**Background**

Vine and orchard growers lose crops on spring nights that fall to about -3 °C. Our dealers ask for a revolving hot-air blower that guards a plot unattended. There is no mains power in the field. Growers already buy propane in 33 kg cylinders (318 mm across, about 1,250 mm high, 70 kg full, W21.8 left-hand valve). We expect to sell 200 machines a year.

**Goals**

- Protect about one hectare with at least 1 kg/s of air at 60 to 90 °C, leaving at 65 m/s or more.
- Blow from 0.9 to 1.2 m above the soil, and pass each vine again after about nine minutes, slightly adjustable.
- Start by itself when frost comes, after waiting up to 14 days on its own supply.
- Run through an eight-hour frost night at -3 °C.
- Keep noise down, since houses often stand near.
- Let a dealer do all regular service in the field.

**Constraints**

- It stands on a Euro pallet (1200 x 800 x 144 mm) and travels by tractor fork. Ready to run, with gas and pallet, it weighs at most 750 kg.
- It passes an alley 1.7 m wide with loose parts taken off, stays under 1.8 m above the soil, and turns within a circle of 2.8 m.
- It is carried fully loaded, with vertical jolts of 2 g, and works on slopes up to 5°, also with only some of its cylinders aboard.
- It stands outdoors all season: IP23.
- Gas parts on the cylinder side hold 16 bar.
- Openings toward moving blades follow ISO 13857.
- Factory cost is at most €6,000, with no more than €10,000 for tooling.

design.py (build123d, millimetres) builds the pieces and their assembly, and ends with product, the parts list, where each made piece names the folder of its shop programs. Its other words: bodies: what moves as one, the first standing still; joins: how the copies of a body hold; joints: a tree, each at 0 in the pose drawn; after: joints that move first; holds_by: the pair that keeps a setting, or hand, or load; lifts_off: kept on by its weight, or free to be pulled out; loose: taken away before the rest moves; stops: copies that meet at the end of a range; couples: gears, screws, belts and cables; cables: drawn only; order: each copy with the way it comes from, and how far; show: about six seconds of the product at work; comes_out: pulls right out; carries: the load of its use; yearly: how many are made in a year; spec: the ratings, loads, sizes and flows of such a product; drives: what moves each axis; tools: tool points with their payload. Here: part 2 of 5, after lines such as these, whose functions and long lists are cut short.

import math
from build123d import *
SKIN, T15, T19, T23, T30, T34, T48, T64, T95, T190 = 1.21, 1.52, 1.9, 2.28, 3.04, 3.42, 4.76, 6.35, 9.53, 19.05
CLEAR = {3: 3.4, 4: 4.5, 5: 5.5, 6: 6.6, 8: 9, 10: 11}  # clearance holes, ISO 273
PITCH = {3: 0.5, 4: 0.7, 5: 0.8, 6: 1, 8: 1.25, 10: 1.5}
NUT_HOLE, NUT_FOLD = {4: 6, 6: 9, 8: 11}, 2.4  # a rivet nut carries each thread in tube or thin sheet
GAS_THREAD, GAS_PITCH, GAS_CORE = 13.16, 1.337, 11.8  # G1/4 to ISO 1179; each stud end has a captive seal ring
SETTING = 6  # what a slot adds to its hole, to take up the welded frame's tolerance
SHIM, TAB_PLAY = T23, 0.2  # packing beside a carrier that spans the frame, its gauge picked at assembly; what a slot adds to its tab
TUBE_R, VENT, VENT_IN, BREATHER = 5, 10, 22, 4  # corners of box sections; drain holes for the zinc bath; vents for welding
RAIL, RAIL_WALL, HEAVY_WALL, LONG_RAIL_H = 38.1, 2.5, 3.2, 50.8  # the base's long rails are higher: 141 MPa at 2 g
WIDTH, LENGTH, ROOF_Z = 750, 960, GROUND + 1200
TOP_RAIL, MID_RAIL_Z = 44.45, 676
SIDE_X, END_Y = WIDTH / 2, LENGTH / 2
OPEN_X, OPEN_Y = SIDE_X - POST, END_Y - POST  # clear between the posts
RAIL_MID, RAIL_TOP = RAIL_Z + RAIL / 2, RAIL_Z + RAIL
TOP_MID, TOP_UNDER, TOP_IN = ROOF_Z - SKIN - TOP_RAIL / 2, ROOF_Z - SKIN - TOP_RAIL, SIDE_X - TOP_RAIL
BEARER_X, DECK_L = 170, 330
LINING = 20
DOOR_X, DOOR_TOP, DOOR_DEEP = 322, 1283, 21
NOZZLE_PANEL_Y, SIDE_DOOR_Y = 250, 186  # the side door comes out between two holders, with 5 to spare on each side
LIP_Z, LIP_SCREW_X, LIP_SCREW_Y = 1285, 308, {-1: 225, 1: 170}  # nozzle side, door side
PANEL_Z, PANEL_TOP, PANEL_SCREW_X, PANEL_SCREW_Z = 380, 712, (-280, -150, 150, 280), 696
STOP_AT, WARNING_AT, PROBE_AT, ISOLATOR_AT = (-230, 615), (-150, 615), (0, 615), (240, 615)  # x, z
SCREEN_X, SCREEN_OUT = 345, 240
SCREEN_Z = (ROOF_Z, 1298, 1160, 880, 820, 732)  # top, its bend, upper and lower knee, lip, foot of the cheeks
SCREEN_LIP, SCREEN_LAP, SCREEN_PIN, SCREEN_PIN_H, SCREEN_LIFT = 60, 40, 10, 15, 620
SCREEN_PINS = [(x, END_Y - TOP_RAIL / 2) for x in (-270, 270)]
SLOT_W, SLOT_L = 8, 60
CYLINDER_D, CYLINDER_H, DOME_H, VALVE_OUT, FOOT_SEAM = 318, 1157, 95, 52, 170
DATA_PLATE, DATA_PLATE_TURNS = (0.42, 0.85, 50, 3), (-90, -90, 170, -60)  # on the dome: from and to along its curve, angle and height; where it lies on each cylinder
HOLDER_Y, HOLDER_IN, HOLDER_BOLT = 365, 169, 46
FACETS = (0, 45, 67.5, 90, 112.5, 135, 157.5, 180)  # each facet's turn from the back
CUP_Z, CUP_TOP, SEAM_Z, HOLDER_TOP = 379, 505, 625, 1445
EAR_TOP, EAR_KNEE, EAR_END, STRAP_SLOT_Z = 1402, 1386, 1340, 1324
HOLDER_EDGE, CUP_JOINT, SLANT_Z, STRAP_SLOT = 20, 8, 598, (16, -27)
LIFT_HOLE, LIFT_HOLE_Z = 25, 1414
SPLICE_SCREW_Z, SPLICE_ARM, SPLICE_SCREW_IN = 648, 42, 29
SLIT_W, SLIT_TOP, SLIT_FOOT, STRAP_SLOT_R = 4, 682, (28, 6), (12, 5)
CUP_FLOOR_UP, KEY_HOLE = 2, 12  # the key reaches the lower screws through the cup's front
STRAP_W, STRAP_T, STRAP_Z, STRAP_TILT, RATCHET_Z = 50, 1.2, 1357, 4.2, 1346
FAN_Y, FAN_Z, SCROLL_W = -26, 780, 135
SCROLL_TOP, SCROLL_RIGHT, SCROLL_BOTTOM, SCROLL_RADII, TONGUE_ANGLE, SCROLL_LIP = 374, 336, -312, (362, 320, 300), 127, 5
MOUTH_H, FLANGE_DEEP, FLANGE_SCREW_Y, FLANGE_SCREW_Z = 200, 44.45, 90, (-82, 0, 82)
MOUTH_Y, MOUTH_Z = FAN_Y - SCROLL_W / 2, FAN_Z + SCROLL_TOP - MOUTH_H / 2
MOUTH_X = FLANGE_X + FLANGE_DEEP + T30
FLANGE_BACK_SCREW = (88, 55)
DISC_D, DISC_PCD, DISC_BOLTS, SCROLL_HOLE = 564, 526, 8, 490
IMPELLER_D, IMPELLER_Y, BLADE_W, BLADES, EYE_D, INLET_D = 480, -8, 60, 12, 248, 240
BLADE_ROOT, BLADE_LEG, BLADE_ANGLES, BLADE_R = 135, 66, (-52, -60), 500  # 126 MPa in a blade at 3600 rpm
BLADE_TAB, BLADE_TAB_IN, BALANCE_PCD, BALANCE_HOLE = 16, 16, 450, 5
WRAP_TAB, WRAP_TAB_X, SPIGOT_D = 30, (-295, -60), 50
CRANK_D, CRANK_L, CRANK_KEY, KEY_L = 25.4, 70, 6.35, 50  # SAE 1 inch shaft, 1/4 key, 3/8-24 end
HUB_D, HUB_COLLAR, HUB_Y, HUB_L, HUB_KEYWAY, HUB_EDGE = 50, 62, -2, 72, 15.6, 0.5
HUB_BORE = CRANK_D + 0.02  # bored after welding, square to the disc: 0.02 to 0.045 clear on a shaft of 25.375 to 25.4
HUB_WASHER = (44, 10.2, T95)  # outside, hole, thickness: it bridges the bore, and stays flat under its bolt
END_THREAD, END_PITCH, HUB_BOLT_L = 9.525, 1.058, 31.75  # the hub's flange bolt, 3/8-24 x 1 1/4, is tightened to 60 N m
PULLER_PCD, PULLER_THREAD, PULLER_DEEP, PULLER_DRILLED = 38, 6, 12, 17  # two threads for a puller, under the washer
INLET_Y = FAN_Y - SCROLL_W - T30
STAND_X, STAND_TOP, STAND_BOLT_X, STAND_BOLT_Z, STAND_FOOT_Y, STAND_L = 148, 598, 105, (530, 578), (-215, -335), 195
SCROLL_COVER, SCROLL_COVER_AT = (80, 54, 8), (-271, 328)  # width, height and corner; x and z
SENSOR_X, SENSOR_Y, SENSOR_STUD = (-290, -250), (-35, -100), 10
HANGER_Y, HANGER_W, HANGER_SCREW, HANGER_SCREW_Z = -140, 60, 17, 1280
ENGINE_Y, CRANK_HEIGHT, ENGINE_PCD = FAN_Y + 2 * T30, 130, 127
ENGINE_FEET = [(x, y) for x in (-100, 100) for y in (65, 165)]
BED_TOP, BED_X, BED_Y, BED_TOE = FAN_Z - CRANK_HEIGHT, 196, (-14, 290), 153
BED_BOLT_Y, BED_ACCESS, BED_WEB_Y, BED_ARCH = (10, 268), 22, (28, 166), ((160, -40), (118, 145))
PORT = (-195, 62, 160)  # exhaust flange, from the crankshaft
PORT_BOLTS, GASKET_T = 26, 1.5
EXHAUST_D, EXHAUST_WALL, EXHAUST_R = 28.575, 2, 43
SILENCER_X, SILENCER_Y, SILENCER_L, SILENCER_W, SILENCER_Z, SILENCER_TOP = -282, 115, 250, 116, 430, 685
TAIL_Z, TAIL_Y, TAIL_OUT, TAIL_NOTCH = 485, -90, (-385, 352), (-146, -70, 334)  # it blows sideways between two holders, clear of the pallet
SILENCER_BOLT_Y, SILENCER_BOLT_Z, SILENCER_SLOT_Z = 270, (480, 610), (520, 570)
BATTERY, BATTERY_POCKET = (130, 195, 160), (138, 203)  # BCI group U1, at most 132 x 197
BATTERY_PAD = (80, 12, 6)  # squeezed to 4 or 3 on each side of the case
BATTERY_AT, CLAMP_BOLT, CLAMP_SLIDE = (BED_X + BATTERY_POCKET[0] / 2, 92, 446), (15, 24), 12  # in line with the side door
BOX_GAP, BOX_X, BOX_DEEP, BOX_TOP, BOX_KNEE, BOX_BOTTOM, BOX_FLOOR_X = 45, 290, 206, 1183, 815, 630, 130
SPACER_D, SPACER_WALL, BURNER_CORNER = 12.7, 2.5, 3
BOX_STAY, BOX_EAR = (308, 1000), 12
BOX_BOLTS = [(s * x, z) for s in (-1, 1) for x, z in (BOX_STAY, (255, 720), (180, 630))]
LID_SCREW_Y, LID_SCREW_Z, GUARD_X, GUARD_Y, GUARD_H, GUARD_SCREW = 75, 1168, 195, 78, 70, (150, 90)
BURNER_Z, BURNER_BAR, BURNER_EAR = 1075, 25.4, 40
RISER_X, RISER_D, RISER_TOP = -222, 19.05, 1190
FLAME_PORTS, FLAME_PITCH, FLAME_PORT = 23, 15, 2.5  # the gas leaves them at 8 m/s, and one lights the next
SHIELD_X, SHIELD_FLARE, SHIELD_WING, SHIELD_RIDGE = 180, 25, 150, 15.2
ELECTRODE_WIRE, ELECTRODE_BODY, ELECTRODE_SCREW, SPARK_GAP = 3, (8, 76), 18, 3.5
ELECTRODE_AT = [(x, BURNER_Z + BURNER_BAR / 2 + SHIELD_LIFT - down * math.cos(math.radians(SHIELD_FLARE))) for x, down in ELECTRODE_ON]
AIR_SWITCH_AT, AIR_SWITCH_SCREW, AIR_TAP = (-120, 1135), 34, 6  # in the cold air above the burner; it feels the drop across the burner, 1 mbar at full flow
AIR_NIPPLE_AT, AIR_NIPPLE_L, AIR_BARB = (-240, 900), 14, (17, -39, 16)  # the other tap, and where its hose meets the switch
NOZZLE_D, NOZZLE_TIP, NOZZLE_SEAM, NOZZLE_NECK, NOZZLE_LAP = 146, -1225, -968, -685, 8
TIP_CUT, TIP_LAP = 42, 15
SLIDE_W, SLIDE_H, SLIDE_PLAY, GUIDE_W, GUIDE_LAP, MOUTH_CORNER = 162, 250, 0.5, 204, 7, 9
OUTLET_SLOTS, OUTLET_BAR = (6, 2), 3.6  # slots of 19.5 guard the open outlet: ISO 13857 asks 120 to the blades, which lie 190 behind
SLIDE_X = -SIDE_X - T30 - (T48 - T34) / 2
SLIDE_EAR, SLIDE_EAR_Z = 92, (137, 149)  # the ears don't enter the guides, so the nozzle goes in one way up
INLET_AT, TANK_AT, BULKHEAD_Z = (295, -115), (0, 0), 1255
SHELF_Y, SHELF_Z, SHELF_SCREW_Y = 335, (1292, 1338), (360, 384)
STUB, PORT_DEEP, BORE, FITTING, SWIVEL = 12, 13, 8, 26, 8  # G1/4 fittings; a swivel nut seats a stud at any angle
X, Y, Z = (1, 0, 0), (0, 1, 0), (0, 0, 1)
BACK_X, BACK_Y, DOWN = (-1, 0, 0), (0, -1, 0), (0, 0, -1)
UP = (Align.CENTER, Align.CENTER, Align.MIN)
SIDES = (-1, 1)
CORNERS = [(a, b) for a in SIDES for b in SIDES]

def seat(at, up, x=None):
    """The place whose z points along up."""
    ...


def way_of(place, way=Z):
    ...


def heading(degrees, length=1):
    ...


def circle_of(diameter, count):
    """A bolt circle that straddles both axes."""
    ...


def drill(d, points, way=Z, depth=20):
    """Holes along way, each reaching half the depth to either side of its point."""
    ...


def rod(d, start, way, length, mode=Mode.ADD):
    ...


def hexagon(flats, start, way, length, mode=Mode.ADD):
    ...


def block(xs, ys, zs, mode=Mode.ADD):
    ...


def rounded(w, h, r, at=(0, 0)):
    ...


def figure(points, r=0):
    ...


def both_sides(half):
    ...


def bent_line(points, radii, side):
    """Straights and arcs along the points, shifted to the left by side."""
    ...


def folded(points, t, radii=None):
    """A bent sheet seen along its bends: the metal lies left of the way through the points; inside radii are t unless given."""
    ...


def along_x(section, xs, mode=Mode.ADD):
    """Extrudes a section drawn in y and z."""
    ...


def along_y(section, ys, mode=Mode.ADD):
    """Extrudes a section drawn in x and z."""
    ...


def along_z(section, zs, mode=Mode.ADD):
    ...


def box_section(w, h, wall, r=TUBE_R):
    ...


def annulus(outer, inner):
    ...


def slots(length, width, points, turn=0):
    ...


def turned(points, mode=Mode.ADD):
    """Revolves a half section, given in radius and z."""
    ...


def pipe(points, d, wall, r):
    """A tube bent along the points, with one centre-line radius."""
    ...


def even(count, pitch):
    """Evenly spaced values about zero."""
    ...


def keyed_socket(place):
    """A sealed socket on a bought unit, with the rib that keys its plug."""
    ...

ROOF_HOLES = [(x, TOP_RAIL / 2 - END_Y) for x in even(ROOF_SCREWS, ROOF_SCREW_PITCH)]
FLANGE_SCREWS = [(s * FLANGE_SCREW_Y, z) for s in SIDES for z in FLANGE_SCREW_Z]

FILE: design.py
def make_roof():
    drop = LIP_Z - ROOF_Z + SKIN
    with BuildPart() as roof:
        block((SKIN - SIDE_X, SIDE_X - SKIN), (SKIN - END_Y, END_Y - SKIN), (0, SKIN))
        for a, b in CORNERS:  # the posts come through
            block((a * (OPEN_X - 1), a * SIDE_X), (b * (OPEN_Y - 1), b * END_Y), (0, SKIN), Mode.SUBTRACT)
        along_x(folded([(-END_Y, drop), (-END_Y, 0), (0, 0)], SKIN), (1 - OPEN_X, OPEN_X - 1))
        along_y(folded([(-SIDE_X, drop), (-SIDE_X, 0), (0, 0)], SKIN), (-NOZZLE_PANEL_Y, NOZZLE_PANEL_Y))
        along_y(folded([(0, 0), (SIDE_X, 0), (SIDE_X, drop)], SKIN), (-SIDE_DOOR_Y, SIDE_DOOR_Y))
        drill(CLEAR[6], [(s * LIP_SCREW_X, -END_Y, -TOP_RAIL / 2) for s in SIDES], Y)
        drill(CLEAR[6], [(a * SIDE_X, b * LIP_SCREW_Y[a], -TOP_RAIL / 2) for a, b in CORNERS], X)
        drill(22, [INLET_AT, TANK_AT])
        drill(CLEAR[6], SCREEN_PINS + ROOF_HOLES)
    return roof.part


def make_roof_lining():
    with BuildPart() as mat:
        block((20 - TOP_IN, TOP_IN - 20), (TOP_RAIL + 4 - END_Y, SHELF_Y - 30), (-LINING, 0))
        drill(44, [INLET_AT, TANK_AT], depth=60)
    return mat.part


PANEL_HOLES = [(x, z) for z in (RAIL_MID, PANEL_SCREW_Z) for x in PANEL_SCREW_X]


def make_lower_panel():
    with BuildPart() as panel:
        along_y(rounded(2 * DOOR_X, PANEL_TOP - PANEL_Z, 4, (0, (PANEL_TOP - PANEL_Z) / 2)), (0, T23))
        for z, turn in ((RAIL_MID, 0), (PANEL_SCREW_Z, 90)):
            along_y(slots(CLEAR[6] + SETTING, CLEAR[6], [(x, z - PANEL_Z) for x in PANEL_SCREW_X], turn), (0, T23), Mode.SUBTRACT)
        drill(22.3, [(x, 0, z - PANEL_Z) for x, z in (STOP_AT, WARNING_AT, ISOLATOR_AT)], Y)
        drill(16.3, [(PROBE_AT[0], 0, PROBE_AT[1] - PANEL_Z)], Y)
    return panel.part


def make_lower_lining():
    with BuildPart() as mat:
        block((2 - DOOR_X, DOOR_X - 2), (-LINING, 0), (RAIL_TOP + 3 - PANEL_Z, STOP_AT[1] - 40 - PANEL_Z))
    return mat.part


# The acoustic screen is drawn from the engine end's face, at the foot of its cheeks
SCREEN_LINE = [(y, z - SCREEN_Z[-1]) for y, z in zip((1, 1, SCREEN_OUT - SKIN, SCREEN_OUT - SKIN, SCREEN_OUT - SCREEN_LIP, 0), SCREEN_Z)]


def make_screen():
    with BuildPart() as screen:
        along_x(folded([(-SCREEN_LAP, SCREEN_LINE[0][1]), *SCREEN_LINE[:5]], SKIN), (-SCREEN_X, SCREEN_X))
        drill(SCREEN_PIN + 0.8, [(x, y - END_Y, SCREEN_LINE[0][1]) for x, y in SCREEN_PINS])  # it hangs on two pins
    return screen.part


def make_screen_cheek():
    with BuildPart() as cheek:
        along_x(figure([*SCREEN_LINE[1:], (0, SCREEN_LINE[1][1] - 30)], 2), (-SKIN / 2, SKIN / 2))
    return cheek.part


SCREEN_SLOPE = Vector(0, *SCREEN_LINE[2]) - Vector(0, *SCREEN_LINE[1])


def make_screen_lining():
    with BuildPart() as mat:
        Box(2 * SCREEN_X - 16, 235, LINING, align=UP)
    return mat.part


# ---------------------------------------------------------------- Cylinder holders: about the cup's axis, from its bottom, the back toward -x
def facet(angle):
    """The inside of a facet: x runs away from the back, y up."""
    out = heading(180 - angle)
    return Plane(origin=out * HOLDER_IN, x_dir=heading(90 - angle), z_dir=-out)


def on_facet(angle, s, inward=0):
    return facet(angle).from_local_coords((s, 0, inward))


def facet_corners(angles, inward=0):
    return [heading(180 - (a + b) / 2, (HOLDER_IN - inward) / math.cos(math.radians(b - a) / 2)) for a, b in zip(angles, angles[1:])]


def trim(angle, points, r=0):
    """Cuts square through one facet; r rounds the first corner."""
    corners = [(s, z - CUP_Z, 0) for s, z in points]
    with BuildSketch() as cut:
        add(figure(corners))
        if r:
            fillet(cut.vertices().sort_by_distance(corners[0])[0], r)
    extrude(facet(angle) * cut.sketch, 8, both=True, mode=Mode.SUBTRACT)


FACET_HALF = HOLDER_IN * math.tan(math.radians(FACETS[2] - FACETS[1]) / 2)
FACET_FLAT = FACET_HALF - 0.5
SPLICE_SCREWS = [(FACETS[2], FACET_HALF - SPLICE_SCREW_IN), (FACETS[3], SPLICE_SCREW_IN - FACET_HALF)]


def make_cradle():
    over = HOLDER_TOP + 5
    with BuildPart() as cradle:
        along_z(folded([on_facet(0, 0), *facet_corners(FACETS[:4]), on_facet(90, HOLDER_EDGE)], T19), (SEAM_Z - CUP_Z, HOLDER_TOP - CUP_Z))
        trim(45, [(STRAP_SLOT[0], STRAP_SLOT_Z), (35, STRAP_SLOT_Z), (35, over), (-20, over), (-20, HOLDER_TOP), (6, HOLDER_TOP - 4), (STRAP_SLOT[0], HOLDER_TOP - 14)], STRAP_SLOT_R[0])
        trim(67.5, [(STRAP_SLOT[1], STRAP_SLOT_Z), (STRAP_SLOT[1], EAR_TOP - 6), (STRAP_SLOT[1] + 6, EAR_TOP), (-8, EAR_TOP), (FACET_FLAT - 4, EAR_KNEE), (40, EAR_KNEE), (40, over), (-40, over),
                    (-40, STRAP_SLOT_Z)], STRAP_SLOT_R[1])
        trim(90, [(-35, over), (-35, EAR_KNEE), (4 - FACET_FLAT, EAR_KNEE), (-6, EAR_KNEE - 8), (12, EAR_KNEE - 25), (HOLDER_EDGE, EAR_END), (40, EAR_END), (40, over)])
        slit = [(-1, SEAM_Z), (SLIT_FOOT[0] / 2, SEAM_Z), (SLIT_FOOT[0] / 2, SEAM_Z + SLIT_FOOT[1]), (SLIT_W / 2, SEAM_Z + SLIT_FOOT[1]), (SLIT_W / 2, SLIT_TOP), (-1, SLIT_TOP)]
        for angle, side in ((67.5, 1), (90, -1)):  # the bend is slit over the splice, so that each screw draws its own facet home
            trim(angle, [(side * (FACET_HALF - off), z) for off, z in slit])
        for angle, s in SPLICE_SCREWS:
            drill(CLEAR[4], [on_facet(angle, s) + Vector(0, 0, SPLICE_SCREW_Z - CUP_Z)], facet(angle).z_dir)
        mirror(about=Plane.XZ)
        along_x(slots(CLEAR[8] + SETTING, CLEAR[8], [(s * HOLDER_BOLT, TOP_MID - CUP_Z) for s in SIDES], 90), (-HOLDER_IN - T19, -HOLDER_IN), Mode.SUBTRACT)
        drill(LIFT_HOLE, [(-HOLDER_IN, 0, LIFT_HOLE_Z - CUP_Z)], X)
    return cradle.part


def make_cup_back():
    over = SEAM_Z + 5
    with BuildPart() as cup:
        along_z(folded([on_facet(0, 0), *facet_corners(FACETS[:5]), on_facet(112.5, CUP_JOINT)], T19), (0, SEAM_Z - CUP_Z))
        trim(90, [(HOLDER_EDGE, over), (HOLDER_EDGE, SEAM_Z), (FACET_FLAT - 3, SLANT_Z), (40, SLANT_Z), (40, over)])
        trim(112.5, [(-35, over), (-35, SLANT_Z), (-FACET_FLAT, SLANT_Z), (CUP_JOINT, CUP_TOP), (20, CUP_TOP), (20, over)])
        mirror(about=Plane.XZ)
        drill(CLEAR[8], [(-HOLDER_IN, s * HOLDER_BOLT, RAIL_MID - CUP_Z) for s in SIDES], X)
    return cup.part


def make_cup_front():
    with BuildPart() as cup:
        along_z(folded([on_facet(112.5, CUP_JOINT + 0.1), *facet_corners(FACETS[4:]), on_facet(180, 0)], T19), (0, CUP_TOP - CUP_Z))
        slant = math.radians(180 - FACETS[-2])
        drill(KEY_HOLE, [on_facet(FACETS[-2], (HOLDER_IN * math.sin(slant) - HOLDER_BOLT) / math.cos(slant)) + Vector(0, 0, RAIL_MID - CUP_Z)], facet(FACETS[-2]).z_dir)
        mirror(about=Plane.XZ)
    return cup.part


def make_cup_floor():
    half = facet_corners(FACETS, 0.1)
    with BuildPart() as floor:
        along_z(figure(half + [Vector(p.X, -p.Y) for p in half[::-1]], 3), (0, T19))
        drill(120, [(0, 0, 0)])
    return floor.part


def make_splice():
    """Laps the seam between cup and cradle, inside the corner of two facets."""
    line = [on_facet(67.5, FACET_HALF - SPLICE_ARM, T48), *facet_corners(FACETS[2:4], T48), on_facet(90, SPLICE_ARM - FACET_HALF, T48)]
    with BuildPart() as splice:
        along_z(folded(line, T48), (SEAM_Z - 25 - CUP_Z, SPLICE_SCREW_Z + 12 - CUP_Z))
        for angle, s in SPLICE_SCREWS:
            drill(4, [on_facet(angle, s) + Vector(0, 0, SPLICE_SCREW_Z - CUP_Z)], facet(angle).z_dir)
    return splice.part


def make_cylinder():
    r, shoulder, neck = CYLINDER_D / 2, CYLINDER_H - DOME_H, 40
    with BuildPart() as cylinder:
        with BuildSketch(Plane.XZ):
            with BuildLine():
                Polyline((0, 18), (r - 15, 50), (r - 15, 0), (r - 11, 0), (r - 11, 55))  # foot ring
                ThreePointArc((r - 11, 55), (r - 3, 76), (r, 100))
                Polyline((r, 100), *[(r - sunk, z + up) for z in (FOOT_SEAM, shoulder - 26) for sunk, up in ((0, -4), (1.5, 0), (0, 4))], (r, shoulder))  # two girth seams
                dome = Spline((r, shoulder), (r - 30, shoulder + 52), (neck, CYLINDER_H), tangents=((0, 1), (-1, 0.22)))
                Polyline((neck, CYLINDER_H), (neck, CYLINDER_H + 16), (0, CYLINDER_H + 16), (0, 18))
            make_face()
        revolve(axis=Axis.Z)
        start, end, angle, high = DATA_PLATE
        on, over = [Pos(0, z) * dome.edge().trim(start, end) for z in (-high, high)]
        with BuildSketch(Plane.XZ):
            with BuildLine():
                add([on, over])
                for k in (0, 1):
                    Line(on @ k, over @ k)
            make_face()
        revolve(axis=Axis.Z, revolution_arc=angle)
    return cylinder.part


def make_cylinder_valve():
    with BuildPart() as valve:
        rod(28, (0, 0, 16), Z, 10)
        along_z(rounded(30, 30, 4), (26, VALVE_OUT + 14))
        rod(20, (0, 0, VALVE_OUT + 14), Z, 10)
        rod(48, (0, 0, VALVE_OUT + 24), Z, 10)  # handwheel
        with Locations((0, 0, VALVE_OUT + 30)):
            with PolarLocations(27, 8):
                Cylinder(6, 14, mode=Mode.SUBTRACT)
        rod(21.8, (0, 0, VALVE_OUT), BACK_X, 32)  # outlet, W21.8 x 1/14 left-hand
        rod(16, (0, 0, VALVE_OUT - 12), X, 28)  # relief valve
        block((-56, 0), (-4, 4), (18, 20))  # the outlet's cap hangs on a strap
        hexagon(24, (-56, 0, 6), Z, 14)
    return valve.part


def make_hose_union():
    with BuildPart() as union:
        hexagon(27, (0, 0, 0), Z, 18)
        rod(17, (0, 0, 18), Z, 28)  # crimped ferrule
        rod(21.8, (0, 0, 0), Z, 12, Mode.SUBTRACT)
        rod(6, (0, 0, 0), Z, 46, Mode.SUBTRACT)
    return union.part


CYLINDER_X = CYLINDER_D / 2 - HOLDER_IN  # it leans on the holder's back


def strap_loop(off):
    """Round the holder's back, in through its slots and round the cylinder."""
    r, centre = CYLINDER_D / 2 + off, Vector(CYLINDER_X, 0)
    corner, slot = facet_corners(FACETS[:2], -T19 - off)[0], on_facet(45, STRAP_SLOT[0] + 0.2 + off / 4, -T19 - off)
    reach = slot - centre
    touch = centre + heading(math.degrees(math.atan2(reach.Y, reach.X) - math.acos(r / reach.length)), r)
    with BuildSketch() as loop:
        with BuildLine():
            Polyline(touch, slot, corner, *[(p.X, -p.Y) for p in (corner, slot, touch)])
            ThreePointArc((touch.X, -touch.Y), centre + Vector(r, 0), touch)
        make_face()
    return loop.sketch


def make_strap():
    with BuildPart() as strap:
        along_z(strap_loop(STRAP_T), (-STRAP_W, STRAP_W))
        along_z(strap_loop(0), (-STRAP_W, STRAP_W), Mode.SUBTRACT)
        with Locations(Rot(0, STRAP_TILT, 0)):
            Box(2 * CYLINDER_D, 2 * CYLINDER_D, STRAP_W, mode=Mode.INTERSECT)
    return strap.part


def make_ratchet():
    """Lies on the strap at x = 0."""
    cheek = STRAP_W / 2 + 3
    with BuildPart() as ratchet:
        block((0, 2.5), (-50, 50), (-cheek, cheek))
        for s in SIDES:
            along_z(figure([(0, -50), (14, -50), (18, -10), (36, 5), (36, 40), (20, 50), (0, 50)], 3), (s * cheek, s * (cheek + 2.5)))
        rod(22, (20, 24, -cheek), Z, 2 * cheek)  # spool
        along_z(figure([(24, 14), (28, 14), (24, -56), (20, -56)]), (4 - cheek, cheek - 4))  # lever
    return ratchet.part


# ---------------------------------------------------------------- Nozzle and its guides; x = 0 is a plate's inner face, and the air goes toward -x
def make_guide_back():
    """Its bars stay over the outlet when the nozzle is lifted off."""
    across, up = [(size + OUTLET_BAR) / count for size, count in zip((SCROLL_W, MOUTH_H), OUTLET_SLOTS)]
    with BuildSketch() as openings:
        with GridLocations(across, up, *OUTLET_SLOTS):
            RectangleRounded(across - OUTLET_BAR, up - OUTLET_BAR, 3)
    with BuildPart() as plate:
        along_x(rounded(GUIDE_W, SLIDE_H + 40, 6), (-T30, 0))
        along_x(openings.sketch, (-T30, 0), Mode.SUBTRACT)
        drill(CLEAR[6], [(0, y, z) for y, z in FLANGE_SCREWS], X)
    return plate.part


def guide(t, half, bottom):
    top, lead = SLIDE_H / 2 + 10, 3
    with BuildPart() as plate:
        along_x(rounded(GUIDE_W, SLIDE_H + 30, 6, (0, -5)), (-t, 0))
        along_x(figure([(-half - lead, top), (-half, top - 4 * lead), (-half, bottom), (half, bottom), (half, top - 4 * lead), (half + lead, top)]), (-t, 0), Mode.SUBTRACT)
        drill(CLEAR[6], [(0, y, z) for y, z in FLANGE_SCREWS], X)
    return plate.part


def make_guide_spacer():
    return guide(T48, SLIDE_W / 2 + SLIDE_PLAY, -SLIDE_H / 2)


def make_guide_cover():
    return guide(T48, SLIDE_W / 2 - GUIDE_LAP, GUIDE_LAP - SLIDE_H / 2)


MOUTH_R = MOUTH_CORNER / 2 / math.tan(math.pi / 16)
NECK_L = SLIDE_X - T34 - NOZZLE_NECK


def make_slide_plate():
    with BuildPart() as plate:
        half = [(SLIDE_W / 2, -SLIDE_H / 2), (SLIDE_W / 2, SLIDE_EAR_Z[0]), (SLIDE_EAR, SLIDE_EAR_Z[0]), (SLIDE_EAR, SLIDE_EAR_Z[1])]
        along_x(figure(both_sides(half), 4), (-T34, 0))
        along_x(rounded(SCROLL_W - 3, MOUTH_H - 3, MOUTH_R), (-T34, 0), Mode.SUBTRACT)
    return plate.part


def funnel(off):
    """Sixteen flat faces from the mouth's rounded rectangle to the tube."""
    with BuildPart() as solid:
        Box(NECK_L + 2 * (off == 0), 2 * MOUTH_H, 2 * MOUTH_H)
        for k in range(16):
            n = heading(22.5 * k)
            wide = abs(n.X) * (SCROLL_W / 2 - MOUTH_R) + abs(n.Y) * (MOUTH_H / 2 - MOUTH_R) + MOUTH_R
            narrow, out = NOZZLE_D / 2 + 0.25, Vector(0, n.X, n.Y)
            face = Plane(origin=out * (wide + narrow) / 2, z_dir=out + Vector((narrow - wide) / NECK_L, 0, 0))
            split(bisect_by=face.offset(off), keep=Keep.BOTTOM)
        fillet([e for e in solid.edges() if e.length > NECK_L - 1], SKIN + off)
    return solid.part


def make_transition_half():
    with BuildPart() as half:
        add(funnel(SKIN))
        add(funnel(0), mode=Mode.SUBTRACT)
        block((0.15 - NECK_L / 2, NECK_L / 2 - 0.15), (0.05, MOUTH_H), (-MOUTH_H, MOUTH_H), Mode.INTERSECT)
    return half.part


def make_nozzle_tube():
    with BuildPart() as tube:
        along_x(annulus(NOZZLE_D, NOZZLE_D - 2 * SKIN), (NOZZLE_SEAM - NOZZLE_NECK - NOZZLE_LAP, 0))
    return tube.part


def make_nozzle_tip():
    """Its lower half is cut back, so that the jet falls toward the vines."""
    r, length = NOZZLE_D / 2 - SKIN - 0.1, NOZZLE_SEAM - NOZZLE_TIP + TIP_LAP
    with BuildPart() as tip:
        along_x(annulus(2 * r, 2 * (r - SKIN)), (-length, 0))
        rim = [(-length + TIP_CUT * (1 - math.cos(math.radians(a))) / 2 * (a > 0) * math.sin(math.radians(a) / 2), a) for a in range(0, 361, 10)]
        spokes = [Edge.make_line(*[(x - 0.01, q * math.sin(math.radians(a)), q * math.cos(math.radians(a))) for q in (r - 3, r + 2)]) for x, a in rim]
        end = Face.make_surface_from_curves(*[Edge.make_spline([s @ k for s in spokes[:-1]], periodic=True) for k in (0, 1)])
        add(Solid.extrude(end, (-2 * TIP_CUT, 0, 0)), mode=Mode.SUBTRACT)  # square to the sheet all round
    return tip.part


# ---------------------------------------------------------------- Fan scroll, about the shaft; y = 0 is the inside of its engine side
TONGUE_X = SCROLL_RIGHT - SCROLL_RADII[1] - 4 - SCROLL_RADII[2] * math.tan(math.radians(TONGUE_ANGLE / 2))
TONGUE = Vector(TONGUE_X, SCROLL_BOTTOM) + heading(180 - TONGUE_ANGLE, SCROLL_RADII[2] * math.tan(math.radians(TONGUE_ANGLE / 2)) + 5)
SCROLL_LINE = [(MOUTH_X, SCROLL_TOP), (SCROLL_RIGHT, SCROLL_TOP), (SCROLL_RIGHT, SCROLL_BOTTOM), (TONGUE_X, SCROLL_BOTTOM), TONGUE]
MOUTH_FLOOR = SCROLL_TOP - MOUTH_H
SENSORS = [(x, y, SCROLL_TOP + T19) for x in SENSOR_X for y in SENSOR_Y]
STAND_BOLTS = [(s * STAND_BOLT_X, z) for s in SIDES for z in STAND_BOLT_Z]


def make_scroll_wrap():
    with BuildPart() as wrap:
        along_y(folded(SCROLL_LINE, T19, SCROLL_RADII), (-SCROLL_W, 0))
        for x in WRAP_TAB_X:  # the tabs line both sides up on the wrap
            block((x - WRAP_TAB / 2, x + WRAP_TAB / 2), (-SCROLL_W - T30, T30), (SCROLL_TOP, SCROLL_TOP + T19))
        drill(NUT_HOLE[4], SENSORS)
    return wrap.part


def scroll_side():
    out = T19 + SCROLL_LIP
    with BuildSketch() as side:
        with BuildLine():
            first, last = bent_line(SCROLL_LINE, SCROLL_RADII, out)
            Polyline(last, (MOUTH_X, last.Y), first)
        make_face()
        add(figure([(MOUTH_X, MOUTH_FLOOR - out), (0, MOUTH_FLOOR - out), (0, SCROLL_TOP), (MOUTH_X, SCROLL_TOP)]))
        with Locations(*[(x, SCROLL_TOP + T19 / 2) for x in WRAP_TAB_X]):
            Rectangle(WRAP_TAB + TAB_PLAY, T19 + 1.5 * TAB_PLAY, mode=Mode.SUBTRACT)
    along_y(side.sketch, (0, T30))


def make_scroll_engine_side():
    with BuildPart() as plate:
        scroll_side()
        drill(SCROLL_HOLE, [(0, 0, 0)], Y)  # lets the impeller through
        drill(NUT_HOLE[6], [(x, 0, z) for x, z in circle_of(DISC_PCD, DISC_BOLTS)], Y)
    return plate.part


def make_scroll_cover():
    with BuildPart() as plate:
        along_y(rounded(*SCROLL_COVER, SCROLL_COVER_AT), (0, T19))
    return plate.part


def make_scroll_inlet_side():
    with BuildPart() as plate:
        scroll_side()
        along_y(rounded(8 * BOX_EAR, 5 * BOX_EAR, BOX_EAR, (BOX_STAY[0] - 3 * BOX_EAR, BOX_STAY[1] - FAN_Z)), (0, T30))  # lug for the burner box
        drill(INLET_D + 1, [(0, 0, 0)], Y)
        drill(NUT_HOLE[6], [(x, 0, z - FAN_Z) for x, z in STAND_BOLTS + BOX_BOLTS], Y)
    return plate.part


def make_outlet_floor():
    lip = TONGUE + heading(270 - TONGUE_ANGLE, T19)
    end = lip.X - (lip.Y - MOUTH_FLOOR + T19) / math.tan(math.radians(180 - TONGUE_ANGLE))
    with BuildPart() as plate:
        block((MOUTH_X, end), (-SCROLL_W, 0), (MOUTH_FLOOR - T19, MOUTH_FLOOR))
    return plate.part


FLANGE_BACK_SCREWS = [(a * FLANGE_BACK_SCREW[0], b * FLANGE_BACK_SCREW[1]) for a, b in CORNERS]


def make_mouth_plate():
    with BuildPart() as plate:
        along_x(rounded(SCROLL_W + 2 * RAIL - 4, MOUTH_H + 2 * RAIL - 20, 6), (-T30, 0))
        along_x(rounded(SCROLL_W, MOUTH_H, 1.5), (-T30, 0), Mode.SUBTRACT)
        drill(CLEAR[6], [(0, y, z) for y, z in FLANGE_BACK_SCREWS], X)
    return plate.part


def mitred(inside):
    """A side of the outlet flange along x: the window lies toward -y, the nozzle toward +z."""
    along_x(box_section(RAIL, FLANGE_DEEP, RAIL_WALL), (-inside, inside))
    for s in SIDES:
        split(bisect_by=Plane(origin=(s * (inside + RAIL) / 2, 0, 0), z_dir=(s, -1, 0)), keep=Keep.BOTTOM)


def make_flange_upright():
    middle = (SCROLL_W + RAIL) / 2
    with BuildPart() as tube:
        mitred(MOUTH_H)
        drill(NUT_HOLE[6], [(z, FLANGE_SCREW_Y - middle, FLANGE_DEEP / 2) for z in FLANGE_SCREW_Z], depth=10)
        drill(NUT_HOLE[6], [(s * FLANGE_BACK_SCREW[1], FLANGE_BACK_SCREW[0] - middle, -FLANGE_DEEP / 2) for s in SIDES], depth=10)
    return tube.part


def make_flange_lintel():
    with BuildPart() as tube:
        mitred(SCROLL_W)
        drill(BREATHER, [(0, 0, -FLANGE_DEEP / 2)], depth=10)
    return tube.part


FLANGE_TOP = MOUTH_Z + MOUTH_H / 2 + RAIL


def make_hanger():
    with BuildPart() as plate:
        block((-T30, 0), (-HANGER_W / 2, HANGER_W / 2), (0, HANGER_SCREW_Z + 12 - FLANGE_TOP))
        fillet(plate.edges().filter_by(Axis.X).group_by(Axis.Z)[-1], 8)
        along_x(slots(CLEAR[6] + SETTING, CLEAR[6], [(s * HANGER_SCREW, HANGER_SCREW_Z - FLANGE_TOP) for s in SIDES], 90), (-T30, 0), Mode.SUBTRACT)
    return plate.part


ENGINE_BOLTS = circle_of(ENGINE_PCD, 4)


def make_engine_disc():
    with BuildPart() as disc:
        along_y(annulus(DISC_D, SPIGOT_D + TAB_PLAY), (0, T30))  # centred on the engine's spigot
        drill(CLEAR[6], [(x, 0, z) for x, z in circle_of(DISC_PCD, DISC_BOLTS)], Y)
        drill(CLEAR[8], [(x, 0, z) for x, z in ENGINE_BOLTS], Y)
    return disc.part


def make_scroll_stand():
    """Its web lies on the scroll at y = 0, its feet on z = 0."""
    high, toe, knee = STAND_TOP - RAIL_TOP, BEARER_X + 16, 6 * T30
    with BuildPart() as stand:
        along_z(folded([(STAND_X, -STAND_L), (STAND_X, 0), (0, 0)], T30), (knee, high))
        along_y(folded([(STAND_X - T30, knee), (STAND_X - T30, 0), (toe, 0)], T30), (-STAND_L, -30))
        along_x(figure([(-30, high), (-STAND_L, high), (-STAND_L, knee + 12)]), (0, toe), Mode.SUBTRACT)
        along_z(slots(CLEAR[8] + SETTING, CLEAR[8], [(BEARER_X, y - INLET_Y) for y in STAND_FOOT_Y], 90), (0, T30), Mode.SUBTRACT)
        mirror(about=Plane.YZ)
        along_y(slots(CLEAR[6] + SETTING, CLEAR[6], [(x, z - RAIL_TOP) for x, z in STAND_BOLTS], 90), (-T30, 0), Mode.SUBTRACT)  # the scroll lines up on the engine
    return stand.part


# ---------------------------------------------------------------- Impeller: tabs and slots set its pieces true for welding; along z from the hub's shoulder
BACK_DISC_Z, KEY_Z = HUB_Y - IMPELLER_Y, HUB_L - 0.2 - KEY_L
PULLER_HOLES = [(0, s * PULLER_PCD / 2, HUB_L) for s in SIDES]


def make_hub():
    bore, edge = HUB_BORE / 2, HUB_EDGE
    with BuildPart() as hub:
        turned([(bore + edge, 0), (HUB_COLLAR / 2 - edge, 0), (HUB_COLLAR / 2, edge), (HUB_COLLAR / 2, BACK_DISC_Z), (HUB_D / 2, BACK_DISC_Z), (HUB_D / 2, HUB_L - 2 * edge),
                (HUB_D / 2 - 2 * edge, HUB_L), (bore + edge, HUB_L), (bore, HUB_L - edge), (bore, edge)])
        block((0, HUB_KEYWAY), (-CRANK_KEY / 2, CRANK_KEY / 2), (0, HUB_L), Mode.SUBTRACT)
        drill(PULLER_THREAD, PULLER_HOLES, depth=2 * PULLER_DEEP)
        drill(PULLER_THREAD - PITCH[PULLER_THREAD], PULLER_HOLES, depth=2 * PULLER_DRILLED)
    return hub.part


BLADE_KNEE = Vector(BLADE_ROOT, 0) + heading(BLADE_ANGLES[0], BLADE_LEG)
BLADE_LINE = [Vector(BLADE_ROOT, 0), BLADE_KNEE, BLADE_KNEE + heading(BLADE_ANGLES[1], BLADE_LEG)]


def blade_tabs(play=0):
    """One on the straight at each end of a blade."""
    with BuildSketch() as tabs:
        for end, angle, way in zip(BLADE_LINE[::2], BLADE_ANGLES, (1, -1)):
            with Locations(Location(end + heading(angle, way * BLADE_TAB_IN) + heading(angle + 90, T30 / 2), (0, 0, angle))):
                Rectangle(BLADE_TAB + play, T30 + play)
    return tabs.sketch


def slotted_disc(bore, t):
    slot_pair = blade_tabs(TAB_PLAY)
    with BuildSketch() as disc:
        add(annulus(IMPELLER_D, bore))
        with PolarLocations(0, BLADES):
            add(slot_pair, mode=Mode.SUBTRACT)
    along_z(disc.sketch, (0, t))
    drill(BALANCE_HOLE, circle_of(BALANCE_PCD, BLADES))  # take rivets as weights: the painted wheel is balanced on its bore in both planes, to G 6.3


def make_impeller_back():
    with BuildPart() as disc:
        slotted_disc(HUB_D + TAB_PLAY, T30)
    return disc.part

def make_blade():
    with BuildPart() as blade:  # curved backward
        along_z(folded(BLADE_LINE, T30, [BLADE_R]), (0, BLADE_W))
        along_z(blade_tabs(), (-T30, BLADE_W + T19))
    return blade.part


def make_impeller_shroud():
    with BuildPart() as disc:
        slotted_disc(EYE_D, T19)
    return disc.part


def make_hub_washer():
    with BuildPart() as washer:
        along_z(annulus(*HUB_WASHER[:2]), (0, HUB_WASHER[2]))
    return washer.part


def make_crank_key():
    with BuildPart() as key:
        block((HUB_KEYWAY - 0.1 - CRANK_KEY, HUB_KEYWAY - 0.1), (-CRANK_KEY / 2, CRANK_KEY / 2), (KEY_Z, KEY_Z + KEY_L))
    return key.part


# ---------------------------------------------------------------- Engine: a 90 degree V-twin, from its take-off face, the flywheel toward +y
SHOULDER = ENGINE_Y - FAN_Y - HUB_Y
BANKS = [Rot(0, s * 45, 0) for s in SIDES]
BANK_Y, FIN_L, CASE_END, HEAD_R, COVER_R = 140, 116, 205, 232, 262
STARTER_AT, SOLENOID_AT, PLUG_AT = (-133, -40), (-147, 6), (55, BANK_Y + 25, 215)
MIXER_LINE = [(0, 140, 185), (60, 140, 185), (60, 290, 185), (60, 290, 220)]  # the mixer's steel pipe ends at the cold end of the engine
MIXER_STUD = Vector(MIXER_LINE[-1]) + Vector(0, 0, 6)
HEAD_PORTS, SUMP_AT, DIPSTICK_AT = [(s * 125, BANK_Y - FIN_L / 2, PORT[2] - 10) for s in SIDES], (-95, 150, -92), seat((-75, 27, 74), (-0.36, 0, 1), Y)
SUMP_PIPE = 58  # so long that a spanner passes the starter
SUMP_STUD = Vector(SUMP_AT) + Vector(-34, SUMP_PIPE, 0)
ENGINE_SOCKETS = [seat((SOLENOID_AT[0], 150, SOLENOID_AT[1]), Y), seat((-100, 272, 140), Y), seat((-130, 272, 110), Y)]  # solenoid; ignition and throttle; speed


def air_baffle(side):
    """Leads the cooling air over a bank's outer fins; the plug's cap comes through it."""
    skin = (side * PLUG_AT[0], side * (PLUG_AT[0] + 1))
    with BuildPart() as baffle:
        block(skin, (BANK_Y - 42, BANK_Y + 42), (104, HEAD_R))
        drill(28, [(skin[0], *PLUG_AT[1:])], X)
        hexagon(10, (skin[1], BANK_Y - 20, PLUG_AT[2]), (side, 0, 0), 4)
    return baffle.part


def make_engine():
    with BuildPart() as bank:
        block((-44, 44), (BANK_Y - 48, BANK_Y + 48), (40, HEAD_R))
        for z in range(104, 200, 12):  # cooling fins
            along_z(rounded(110, FIN_L, 14, (0, BANK_Y)), (z, z + 4))
        along_z(rounded(110, FIN_L, 16, (0, BANK_Y)), (200, HEAD_R))
        with BuildSketch(Plane.XY.offset(HEAD_R)):
            add(rounded(92, 78, 16, (0, BANK_Y)))
        extrude(amount=COVER_R - HEAD_R, taper=10)  # rocker cover
        for y in even(2, 36):
            hexagon(10, (-14, BANK_Y + y, COVER_R), Z, 6)  # its nuts
    mixer_pipe = pipe(MIXER_LINE, 10, 1, 15)
    with BuildPart() as engine:
        along_y(rounded(190, 190, 45, (0, -25)), (14, CASE_END))
        rod(150, (0, 0, 0), Y, 14)
        rod(SPIGOT_D, (0, 0, 0), BACK_Y, T30 - 0.3)
        along_z(rounded(230, 140, 12, (0, 115)), (-CRANK_HEIGHT, 18 - CRANK_HEIGHT))
        with Locations(*BANKS):
            add(bank.part)
        for side, place in zip(SIDES, BANKS):
            with Locations(place):
                add(air_baffle(side))
        for at in HEAD_PORTS:
            rod(40, at, Y, 17)
        rod(46, (0, MIXER_LINE[0][1], 60), Z, 155)  # intake and gas mixer
        add(mixer_pipe)
        hexagon(14, MIXER_LINE[-1], Z, MIXER_STUD.Z - MIXER_LINE[-1][2])
        stub(MIXER_STUD, Z)
        passage(MIXER_LINE[-1], MIXER_STUD + Vector(0, 0, STUB))
        rod(14, DIPSTICK_AT.position, way_of(DIPSTICK_AT, DOWN), 24)
        hexagon(17, (SUMP_AT[0] - 44, *SUMP_AT[1:]), X, 64)  # oil drain elbow
        rod(13, SUMP_STUD, BACK_Y, SUMP_PIPE)
        stub(SUMP_STUD, Y)
        rod(70, (STARTER_AT[0], 70, STARTER_AT[1]), Y, CASE_END - 70)  # starter and its solenoid
        block((STARTER_AT[0], -90), (165, CASE_END), (STARTER_AT[1] - 25, STARTER_AT[1] + 25))
        rod(36, (SOLENOID_AT[0], 80, SOLENOID_AT[1]), Y, 70)
        rod(6, (SOLENOID_AT[0], 80, SOLENOID_AT[1]), BACK_Y, 12)
        keyed_socket(ENGINE_SOCKETS[0])
        rod(76, (90, 70, -60), X, 70)  # oil filter
        drill(8, [(x, 0, z) for x, z in ENGINE_BOLTS], Y, 36)
        drill(8, [(x, y, -CRANK_HEIGHT) for x, y in ENGINE_FEET], Z, 32)
        block((PORT[0] - 1, PORT[0] + 20), (PORT[1], PORT[1] + 39), (PORT[2] - 24, PORT[2] + 24), Mode.SUBTRACT)  # room for the exhaust flange
        rod(30.06, (0, -T30, 0), Y, CASE_END + T30, Mode.SUBTRACT)
        rod(50, (0, 30, 0), Y, 20.2, Mode.SUBTRACT)
    return engine.part


def make_exhaust_manifold():
    with BuildPart() as manifold:
        rod(38, PORT, X, 340)
        for at in HEAD_PORTS:
            rod(30, at, BACK_Y, at[1] - PORT[1])
        along_x(slots(2 * PORT_BOLTS + 22, 44, [PORT[1:]]), (PORT[0], PORT[0] + 18))
        rod(EXHAUST_D - 2 * EXHAUST_WALL, PORT, X, 60, Mode.SUBTRACT)
        drill(8, [(PORT[0], PORT[1] + s * PORT_BOLTS, PORT[2]) for s in SIDES], X, 28)
    return manifold.part


PLUG_CAP_L = 34


def make_plug_cap():
    with BuildPart() as cap:
        turned([(0, 0), (11, 0), (11, 5), (8, 7), (8, 24), (5, 27), (5, PLUG_CAP_L), (0, PLUG_CAP_L)])
    return cap.part


def make_dipstick():
    with BuildPart() as stick:
        rod(10, (0, 0, 0), Z, 110)
        rod(14, (0, 0, 108), Z, 10)
        along_x(slots(44, 20, [(0, 138)], 90), (-2, 2))
        along_x(slots(36, 12, [(0, 138)], 90), (-2, 2), Mode.SUBTRACT)
    return stick.part


def make_engine_cowl():
    with BuildSketch() as shroud:
        Circle(124)
        for s in SIDES:
            with Locations(Rot(0, 0, s * 45) * Pos(0, 130)):
                RectangleRounded(120, 200, 30)
    with BuildPart() as cowl:
        along_y(shroud.sketch, (CASE_END, 272))
        fillet(cowl.faces().sort_by(Axis.Y)[-1].edges(), 10)
        rod(190, (0, 272, 0), Y, 40)  # pull starter
        chamfer(cowl.faces().sort_by(Axis.Y)[-1].edges(), 12)
        along_y(slots(40, 7, [Rot(0, 0, a) * Pos(55, 0) for a in range(0, 360, 20)]), (306, 312), Mode.SUBTRACT)
        rod(12, (60, 292, 60), (1, 0, 1), 40)
        rod(18, (88, 260, 88), Y, 64)  # its handle
        along_z(rounded(170, 150, 30, (0, 185)), (215, 285))  # air cleaner
        fillet(cowl.faces().sort_by(Axis.Z)[-1].edges(), 12)
        block((-30, 30), (215, 250), (100, 216))
        rod(34, (0, 185, 285), Z, 12)
        rod(24, (88, 272, 136), Y, 8)  # key switch
        block((86.5, 89.5), (280, 300), (126, 146))
        for place in ENGINE_SOCKETS[1:]:
            keyed_socket(place)
    return cowl.part


def make_oil_cap():
    with BuildPart() as cap:
        rod(34, (0, 0, 0), Z, 10)
        block((-17, 17), (-3, 3), (10, 20))
    return cap.part


def make_crankshaft():
    """Along z from the shoulder that the hub bears on."""
    with BuildPart() as shaft:
        rod(CRANK_D - 0.01, (0, 0, 0), Z, CRANK_L)
        chamfer(shaft.edges().sort_by(Axis.Z)[-1], 1)
        rod(30, (0, 0, 0), DOWN, SHOULDER + CASE_END - 2)
        rod(49, (0, 0, -SHOULDER - 30.1), DOWN, 20)
        block((HUB_KEYWAY - 0.1 - CRANK_KEY, CRANK_D), (-CRANK_KEY / 2, CRANK_KEY / 2), (KEY_Z, CRANK_L), Mode.SUBTRACT)
        rod(END_THREAD, (0, 0, CRANK_L), DOWN, 25, Mode.SUBTRACT)
    return shaft.part


BED_CLIPS = [(120, 278, 90), (-110, 278, 90), (-180, 215, 180), (-180, 95, 180)]  # x, y and turn of the starter cable's clips
CLAMP_BOLTS = [(BATTERY_AT[1] + s * CLAMP_BOLT[0], BATTERY_AT[2] + BATTERY[2] + CLAMP_BOLT[1]) for s in SIDES]


def make_engine_bed():
    """Its top lies at z = 0; its feet turn in, and stand on the bearers."""
    drop, bolts = RAIL_TOP - BED_TOP, [(s * BEARER_X, y) for s in SIDES for y in BED_BOLT_Y]
    with BuildPart() as bed:
        along_y(folded(both_sides([(BED_TOE, drop), (BED_X, drop), (BED_X, 0)]), T30), BED_Y)
        drill(CLEAR[8], [(x, y + ENGINE_Y, 0) for x, y in ENGINE_FEET])
        along_z(slots(CLEAR[8] + SETTING / 2, CLEAR[8], bolts), (drop, drop + T30), Mode.SUBTRACT)
        drill(BED_ACCESS, bolts)  # the driver goes through these to the feet
        drill(NUT_HOLE[8], [(-BED_X, SILENCER_BOLT_Y, z - BED_TOP) for z in SILENCER_BOLT_Z], X)
        drill(NUT_HOLE[6], [(BED_X, y, z - BED_TOP) for y, z in CLAMP_BOLTS], X)
        drill(NUT_HOLE[4], [clip[:2] for clip in BED_CLIPS])
    return bed.part


def make_bed_web():
    """Stands in the bed, beside the engine's feet; the arch leaves the scroll's bolts open."""
    half, high, corner = BED_X - T30 - 0.1, BED_TOP - RAIL_TOP - 2 * T30 - 0.1, 2 * T30
    outside = [(half - corner, 0), (half, corner), (half, high - corner), (half - corner, high)]
    with BuildPart() as web:
        along_y(figure(both_sides(outside)), (-T30 / 2, T30 / 2))
        along_y(figure(both_sides(list(BED_ARCH)), 25), (-T30, T30), Mode.SUBTRACT)
    return web.part


def port_plate(t):
    with BuildPart() as plate:
        along_x(slots(2 * PORT_BOLTS + 26, 44, [(0, 0)]), (-t, 0))
        drill(EXHAUST_D - 2 * EXHAUST_WALL, [(0, 0, 0)], X)
        drill(CLEAR[8], [(0, s * PORT_BOLTS, 0) for s in SIDES], X)
    return plate.part


def make_exhaust_flange():
    return port_plate(T64)


def make_exhaust_gasket():  # as squeezed
    return port_plate(GASKET_T)


PORT_AT = Vector(PORT) + Vector(0, ENGINE_Y, FAN_Z)
SILENCER_END, STUB_L, CLAMP_STEP = SILENCER_Y - SILENCER_L / 2, 30, 7
EXHAUST_LINE = [(PORT_AT.X - GASKET_T - T64, PORT_AT.Y, PORT_AT.Z), (SILENCER_X, PORT_AT.Y, PORT_AT.Z), (SILENCER_X, PORT_AT.Y, SILENCER_TOP)]
TAIL_LINE = [(SILENCER_X, SILENCER_END + 8, TAIL_Z), (SILENCER_X, TAIL_Y, TAIL_Z), (SILENCER_X, TAIL_Y, TAIL_OUT[1]), (TAIL_OUT[0], TAIL_Y, TAIL_OUT[1])]


def make_exhaust_pipe():
    return pipe(EXHAUST_LINE, EXHAUST_D, EXHAUST_WALL, EXHAUST_R)


def make_tail_pipe():
    return pipe(TAIL_LINE, EXHAUST_D, EXHAUST_WALL, EXHAUST_R)


def make_exhaust_clamp():
    """A stepped band: it draws the silencer's slit stub onto the pipe, and grips the pipe beyond the stub's end at z = 0."""
    r = EXHAUST_D / 2 + 2.5
    with BuildPart() as clamp:
        rod(2 * r + 3, (0, 0, -16), Z, 17.5)
        rod(EXHAUST_D + 3, (0, 0, 0), Z, CLAMP_STEP)
        block((r - 3, r + 13), (-9, 9), (-16, 1.5))
        hexagon(10, (r + 7, 9, -7), Y, 5)
        rod(2 * r, (0, 0, 0), DOWN, 16, Mode.SUBTRACT)
        drill(EXHAUST_D, [(0, 0, 0)])
    return clamp.part


def make_silencer():
    """Drawn where it hangs."""
    def oval(off):
        return slots(SILENCER_L - 2 * off, SILENCER_W - 2 * off, [(SILENCER_X, SILENCER_Y)], 90)

    web, inlet, outlet = SILENCER_Y + SILENCER_L / 2 - 25, (SILENCER_X, PORT_AT.Y, SILENCER_TOP - 5), (SILENCER_X, SILENCER_END + 10, TAIL_Z)
    with BuildPart() as silencer:
        along_z(oval(0), (SILENCER_Z, SILENCER_TOP))
        for z in (SILENCER_Z, SILENCER_TOP - 6):  # rolled seams
            along_z(oval(-1.5), (z, z + 6))
        ear = [(-BED_X - T30, SILENCER_BOLT_Y + 16), (-BED_X - T30, web), (SILENCER_X + 40, web)]
        along_z(folded(ear, T30), (SILENCER_BOLT_Z[0] - 22, SILENCER_BOLT_Z[1] + 22))
        along_z(oval(1.2), (SILENCER_TOP - 4, SILENCER_TOP), Mode.SUBTRACT)
        for low, high in ((SILENCER_Z + 1.2, 518), (519, 598), (599, SILENCER_TOP - 5.2)):  # three chambers
            along_z(oval(1.2), (low, high), Mode.SUBTRACT)
        drill(30, [(SILENCER_X, SILENCER_Y + 70, 598), (SILENCER_X, SILENCER_Y - 40, 518)])
        rod(EXHAUST_D + 5, inlet, Z, STUB_L + 5)
        rod(EXHAUST_D + 5, outlet, BACK_Y, STUB_L)
        rod(EXHAUST_D + 0.2, (*inlet[:2], SILENCER_TOP - 1), Z, STUB_L + 1, Mode.SUBTRACT)
        rod(EXHAUST_D + 0.2, TAIL_LINE[0], BACK_Y, STUB_L, Mode.SUBTRACT)
        block((SILENCER_X, SILENCER_X + EXHAUST_D), (PORT_AT.Y - 0.75, PORT_AT.Y + 0.75), (SILENCER_TOP + 14, SILENCER_TOP + STUB_L), Mode.SUBTRACT)
        block((SILENCER_X - 0.75, SILENCER_X + 0.75), (outlet[1] - STUB_L, outlet[1] - 14), (TAIL_Z, TAIL_Z + EXHAUST_D), Mode.SUBTRACT)
        drill(EXHAUST_D - 2 * EXHAUST_WALL, [inlet])
        drill(EXHAUST_D - 2 * EXHAUST_WALL, [outlet], Y)
        drill(CLEAR[8], [(-BED_X, SILENCER_BOLT_Y, z) for z in SILENCER_BOLT_Z], X)
        along_x(slots(24, CLEAR[8], [(SILENCER_BOLT_Y, z) for z in SILENCER_SLOT_Z], 90), (-BED_X - T30, -BED_X), Mode.SUBTRACT)
    return silencer.part


# ---------------------------------------------------------------- Battery
BATTERY_POSTS = [(35, s * 75, BATTERY[2]) for s in SIDES]  # minus, plus


def make_battery():
    with BuildPart() as battery:
        Box(*BATTERY, align=UP)
        fillet(battery.edges(), 4)
        for post_at in BATTERY_POSTS:
            rod(14, post_at, Z, 18)
    return battery.part


def make_battery_tray():
    """Welded to the bed's leg at x = 0; the battery stands on z = 0."""
    front, half = BATTERY_POCKET[0] + T30, BATTERY_POCKET[1] / 2 + T30
    with BuildPart() as tray:
        along_y(folded([(0, -T30), (front, -T30), (front, 20)], T30), (2 * T30 - half, half - 2 * T30))
        along_x(folded([(-half, 40), (-half, -T30), (half, -T30), (half, 40)], T30), (0, front - 20))
        along_y(figure([(20, 40), (front - 20, 40), (front - 20, 18)]), (-half, half), Mode.SUBTRACT)
    return tray.part


def make_battery_pad():
    with BuildPart() as pad:
        Box(*BATTERY_PAD, align=UP)
    return pad.part


def make_battery_clamp():
    """From the bed's leg, on top of the battery; its slots take cases from 154 to 166 high."""
    with BuildPart() as clamp:
        along_y(folded([(0, CLAMP_BOLT[1] + 16), (0, 0), (BATTERY[0] - 30, 0)], T30), (-CLAMP_BOLT[0] - 13, CLAMP_BOLT[0] + 13))
        along_x(slots(CLEAR[6] + CLAMP_SLIDE, CLEAR[6], [(s * CLAMP_BOLT[0], CLAMP_BOLT[1]) for s in SIDES], 90), (0, T30), Mode.SUBTRACT)
    return clamp.part


# ---------------------------------------------------------------- Burner box, drawn at its height; its walls begin at y = 0 and reach toward -y
BOX_LINE = [(BOX_X, BOX_TOP), (BOX_X, BOX_KNEE), (BOX_FLOOR_X, BOX_BOTTOM), (-BOX_FLOOR_X, BOX_BOTTOM), (-BOX_X, BOX_KNEE), (-BOX_X, BOX_TOP)]
BOX_RIM, LID_Z = BOX_X + 7, BOX_TOP + T19
RING_L = T19 + BOX_GAP + T30 + SCROLL_W + IMPELLER_Y - T30 - BLADE_W - T19 + 4
BURNER_END = BOX_X - T64


def make_box_wall():
    with BuildPart() as wall:
        along_y(folded(BOX_LINE, T19), (-BOX_DEEP, 0))
        drill(CLEAR[6], [(a * BOX_X, -BOX_DEEP / 2, BURNER_Z + b * BURNER_EAR) for a, b in CORNERS], X)
        drill(NUT_HOLE[4], [(a * BOX_X, b * LID_SCREW_Y - BOX_DEEP / 2, LID_SCREW_Z) for a, b in CORNERS], X)
    return wall.part


def make_box_back():
    with BuildPart() as plate:
        along_y(figure(both_sides([(BOX_RIM, LID_Z + 4), (BOX_RIM, 735), (180, BOX_BOTTOM - 22)]), 4), (0, T19))
        along_y(rounded(2 * (BOX_STAY[0] + BOX_EAR), 5 * BOX_EAR, BOX_EAR, (0, BOX_STAY[1])), (0, T19))  # upper ears
        drill(INLET_D + 0.3, [(0, 0, FAN_Z)], Y)
        drill(CLEAR[6], [(x, 0, z) for x, z in BOX_BOLTS], Y)
    return plate.part


BOX_CLIPS = [(-215, 1140, 0), (40, 1090, 90), (-70, 1140, 0)]  # x, z and turn of the clips for the burner's leads


def make_box_front():
    with BuildPart() as plate:
        along_y(figure(both_sides([(BOX_RIM, LID_Z + 4), (BOX_RIM, BOX_KNEE - 3), (BOX_FLOOR_X + 3, BOX_BOTTOM - 7)]), 4), (-T19, 0))
        drill(ELECTRODE_BODY[0] + 1, [(x, 0, z) for x, z in ELECTRODE_AT], Y)
        drill(AIR_TAP + 0.2, [(AIR_SWITCH_AT[0], 0, AIR_SWITCH_AT[1])], Y)
        drill(NUT_HOLE[4], [(AIR_SWITCH_AT[0], 0, AIR_SWITCH_AT[1] + s * AIR_SWITCH_SCREW) for s in SIDES] + [(x, 0, z) for x, z, *_ in (AIR_NIPPLE_AT, *BOX_CLIPS)], Y)
        drill(NUT_HOLE[4], [(x + s * ELECTRODE_SCREW, 0, z) for x, z in ELECTRODE_AT for s in SIDES], Y)
    return plate.part


def make_inlet_ring():
    with BuildPart() as ring:
        along_y(annulus(INLET_D, INLET_D - 2 * T15), (0, RING_L))
    return ring.part


def make_box_spacer():
    with BuildPart() as sleeve:  # the air gap keeps the flame's heat off the scroll
        along_y(annulus(SPACER_D, SPACER_D - 2 * SPACER_WALL), (0, BOX_GAP))
    return sleeve.part


GUARD_SCREWS = [(a * GUARD_SCREW[0], b * GUARD_SCREW[1]) for a, b in CORNERS]


def make_box_lid():
    out, drop = BOX_X + T19, LID_SCREW_Z - 10 - LID_Z
    with BuildPart() as lid:
        along_y(folded([(-out, drop), (-out, 0), (out, 0), (out, drop)], T19), (0.5 - BOX_DEEP / 2, BOX_DEEP / 2 - 0.5))
        along_z(rounded(2 * GUARD_X - 6, 2 * GUARD_Y - 6, 6), (0, T19), Mode.SUBTRACT)
        drill(RISER_D + 3, [(RISER_X, 0, 0)])
        drill(NUT_HOLE[4], GUARD_SCREWS)
        drill(CLEAR[4], [(a * out, b * LID_SCREW_Y, LID_SCREW_Z - LID_Z) for a, b in CORNERS], X)
    return lid.part


def make_inlet_guard():
    toe = GUARD_SCREW[1] + 9
    with BuildPart() as guard:
        along_x(folded([(-toe, 0), (-GUARD_Y, 0), (-GUARD_Y, GUARD_H), (GUARD_Y, GUARD_H), (GUARD_Y, 0), (toe, 0)], SKIN), (SKIN - GUARD_X, GUARD_X - SKIN))
        along_y(folded([(-GUARD_X - SKIN, 1), (-GUARD_X - SKIN, GUARD_H), (GUARD_X + SKIN, GUARD_H), (GUARD_X + SKIN, 1)], SKIN), (2 * SKIN - GUARD_Y, GUARD_Y - 2 * SKIN))
        along_z(slots(SLOT_L + 22, SLOT_W, [(x, y) for x in even(4, SLOT_L + 32) for y in even(11, SLOT_W + 4.5)]), (GUARD_H, GUARD_H + SKIN), Mode.SUBTRACT)
        along_y(slots(SLOT_L + 22, SLOT_W, [(x, GUARD_H / 2 + z) for x in even(4, SLOT_L + 32) for z in even(4, SLOT_W + 4.5)]), (-toe, toe), Mode.SUBTRACT)
        drill(CLEAR[4], GUARD_SCREWS)
    return guard.part


def make_burner_bar():
    with BuildPart() as bar:
        along_x(box_section(BURNER_BAR, BURNER_BAR, RAIL_WALL, BURNER_CORNER), (-BURNER_END, BURNER_END))
        drill(FLAME_PORT, [(x, 0, -BURNER_BAR / 2) for x in even(FLAME_PORTS, FLAME_PITCH)], depth=10)
        drill(GAS_CORE, [(RISER_X, 0, BURNER_BAR / 2)], depth=10)
    return bar.part


def make_earth_pin():  # hangs from the bar, and the spark jumps to its tip
    length = BURNER_Z - BURNER_BAR / 2 - ELECTRODE_AT[0][1] - ELECTRODE_WIRE / 2 - SPARK_GAP
    with BuildPart() as pin:
        along_x(figure(both_sides([(2, -length), (6, 0)])), (-T23 / 2, T23 / 2))
    return pin.part


def make_burner_end():
    with BuildPart() as plate:
        along_x(rounded(40, 2 * BURNER_EAR + 24, 6), (0, T64))
        drill(6, [(0, 0, s * BURNER_EAR) for s in SIDES], X)
    return plate.part


RISER_L, RISER_WALL = RISER_TOP - BURNER_Z - BURNER_BAR / 2, 3.6


def make_riser():
    with BuildPart() as tube:
        along_z(annulus(RISER_D, RISER_D - 2 * RISER_WALL), (0, RISER_L))
        rod(GAS_THREAD, (0, 0, RISER_L), DOWN, PORT_DEEP, Mode.SUBTRACT)
    return tube.part


SHIELD_HEM = Vector(SHIELD_RIDGE, 0) + heading(SHIELD_FLARE - 90, SHIELD_WING)
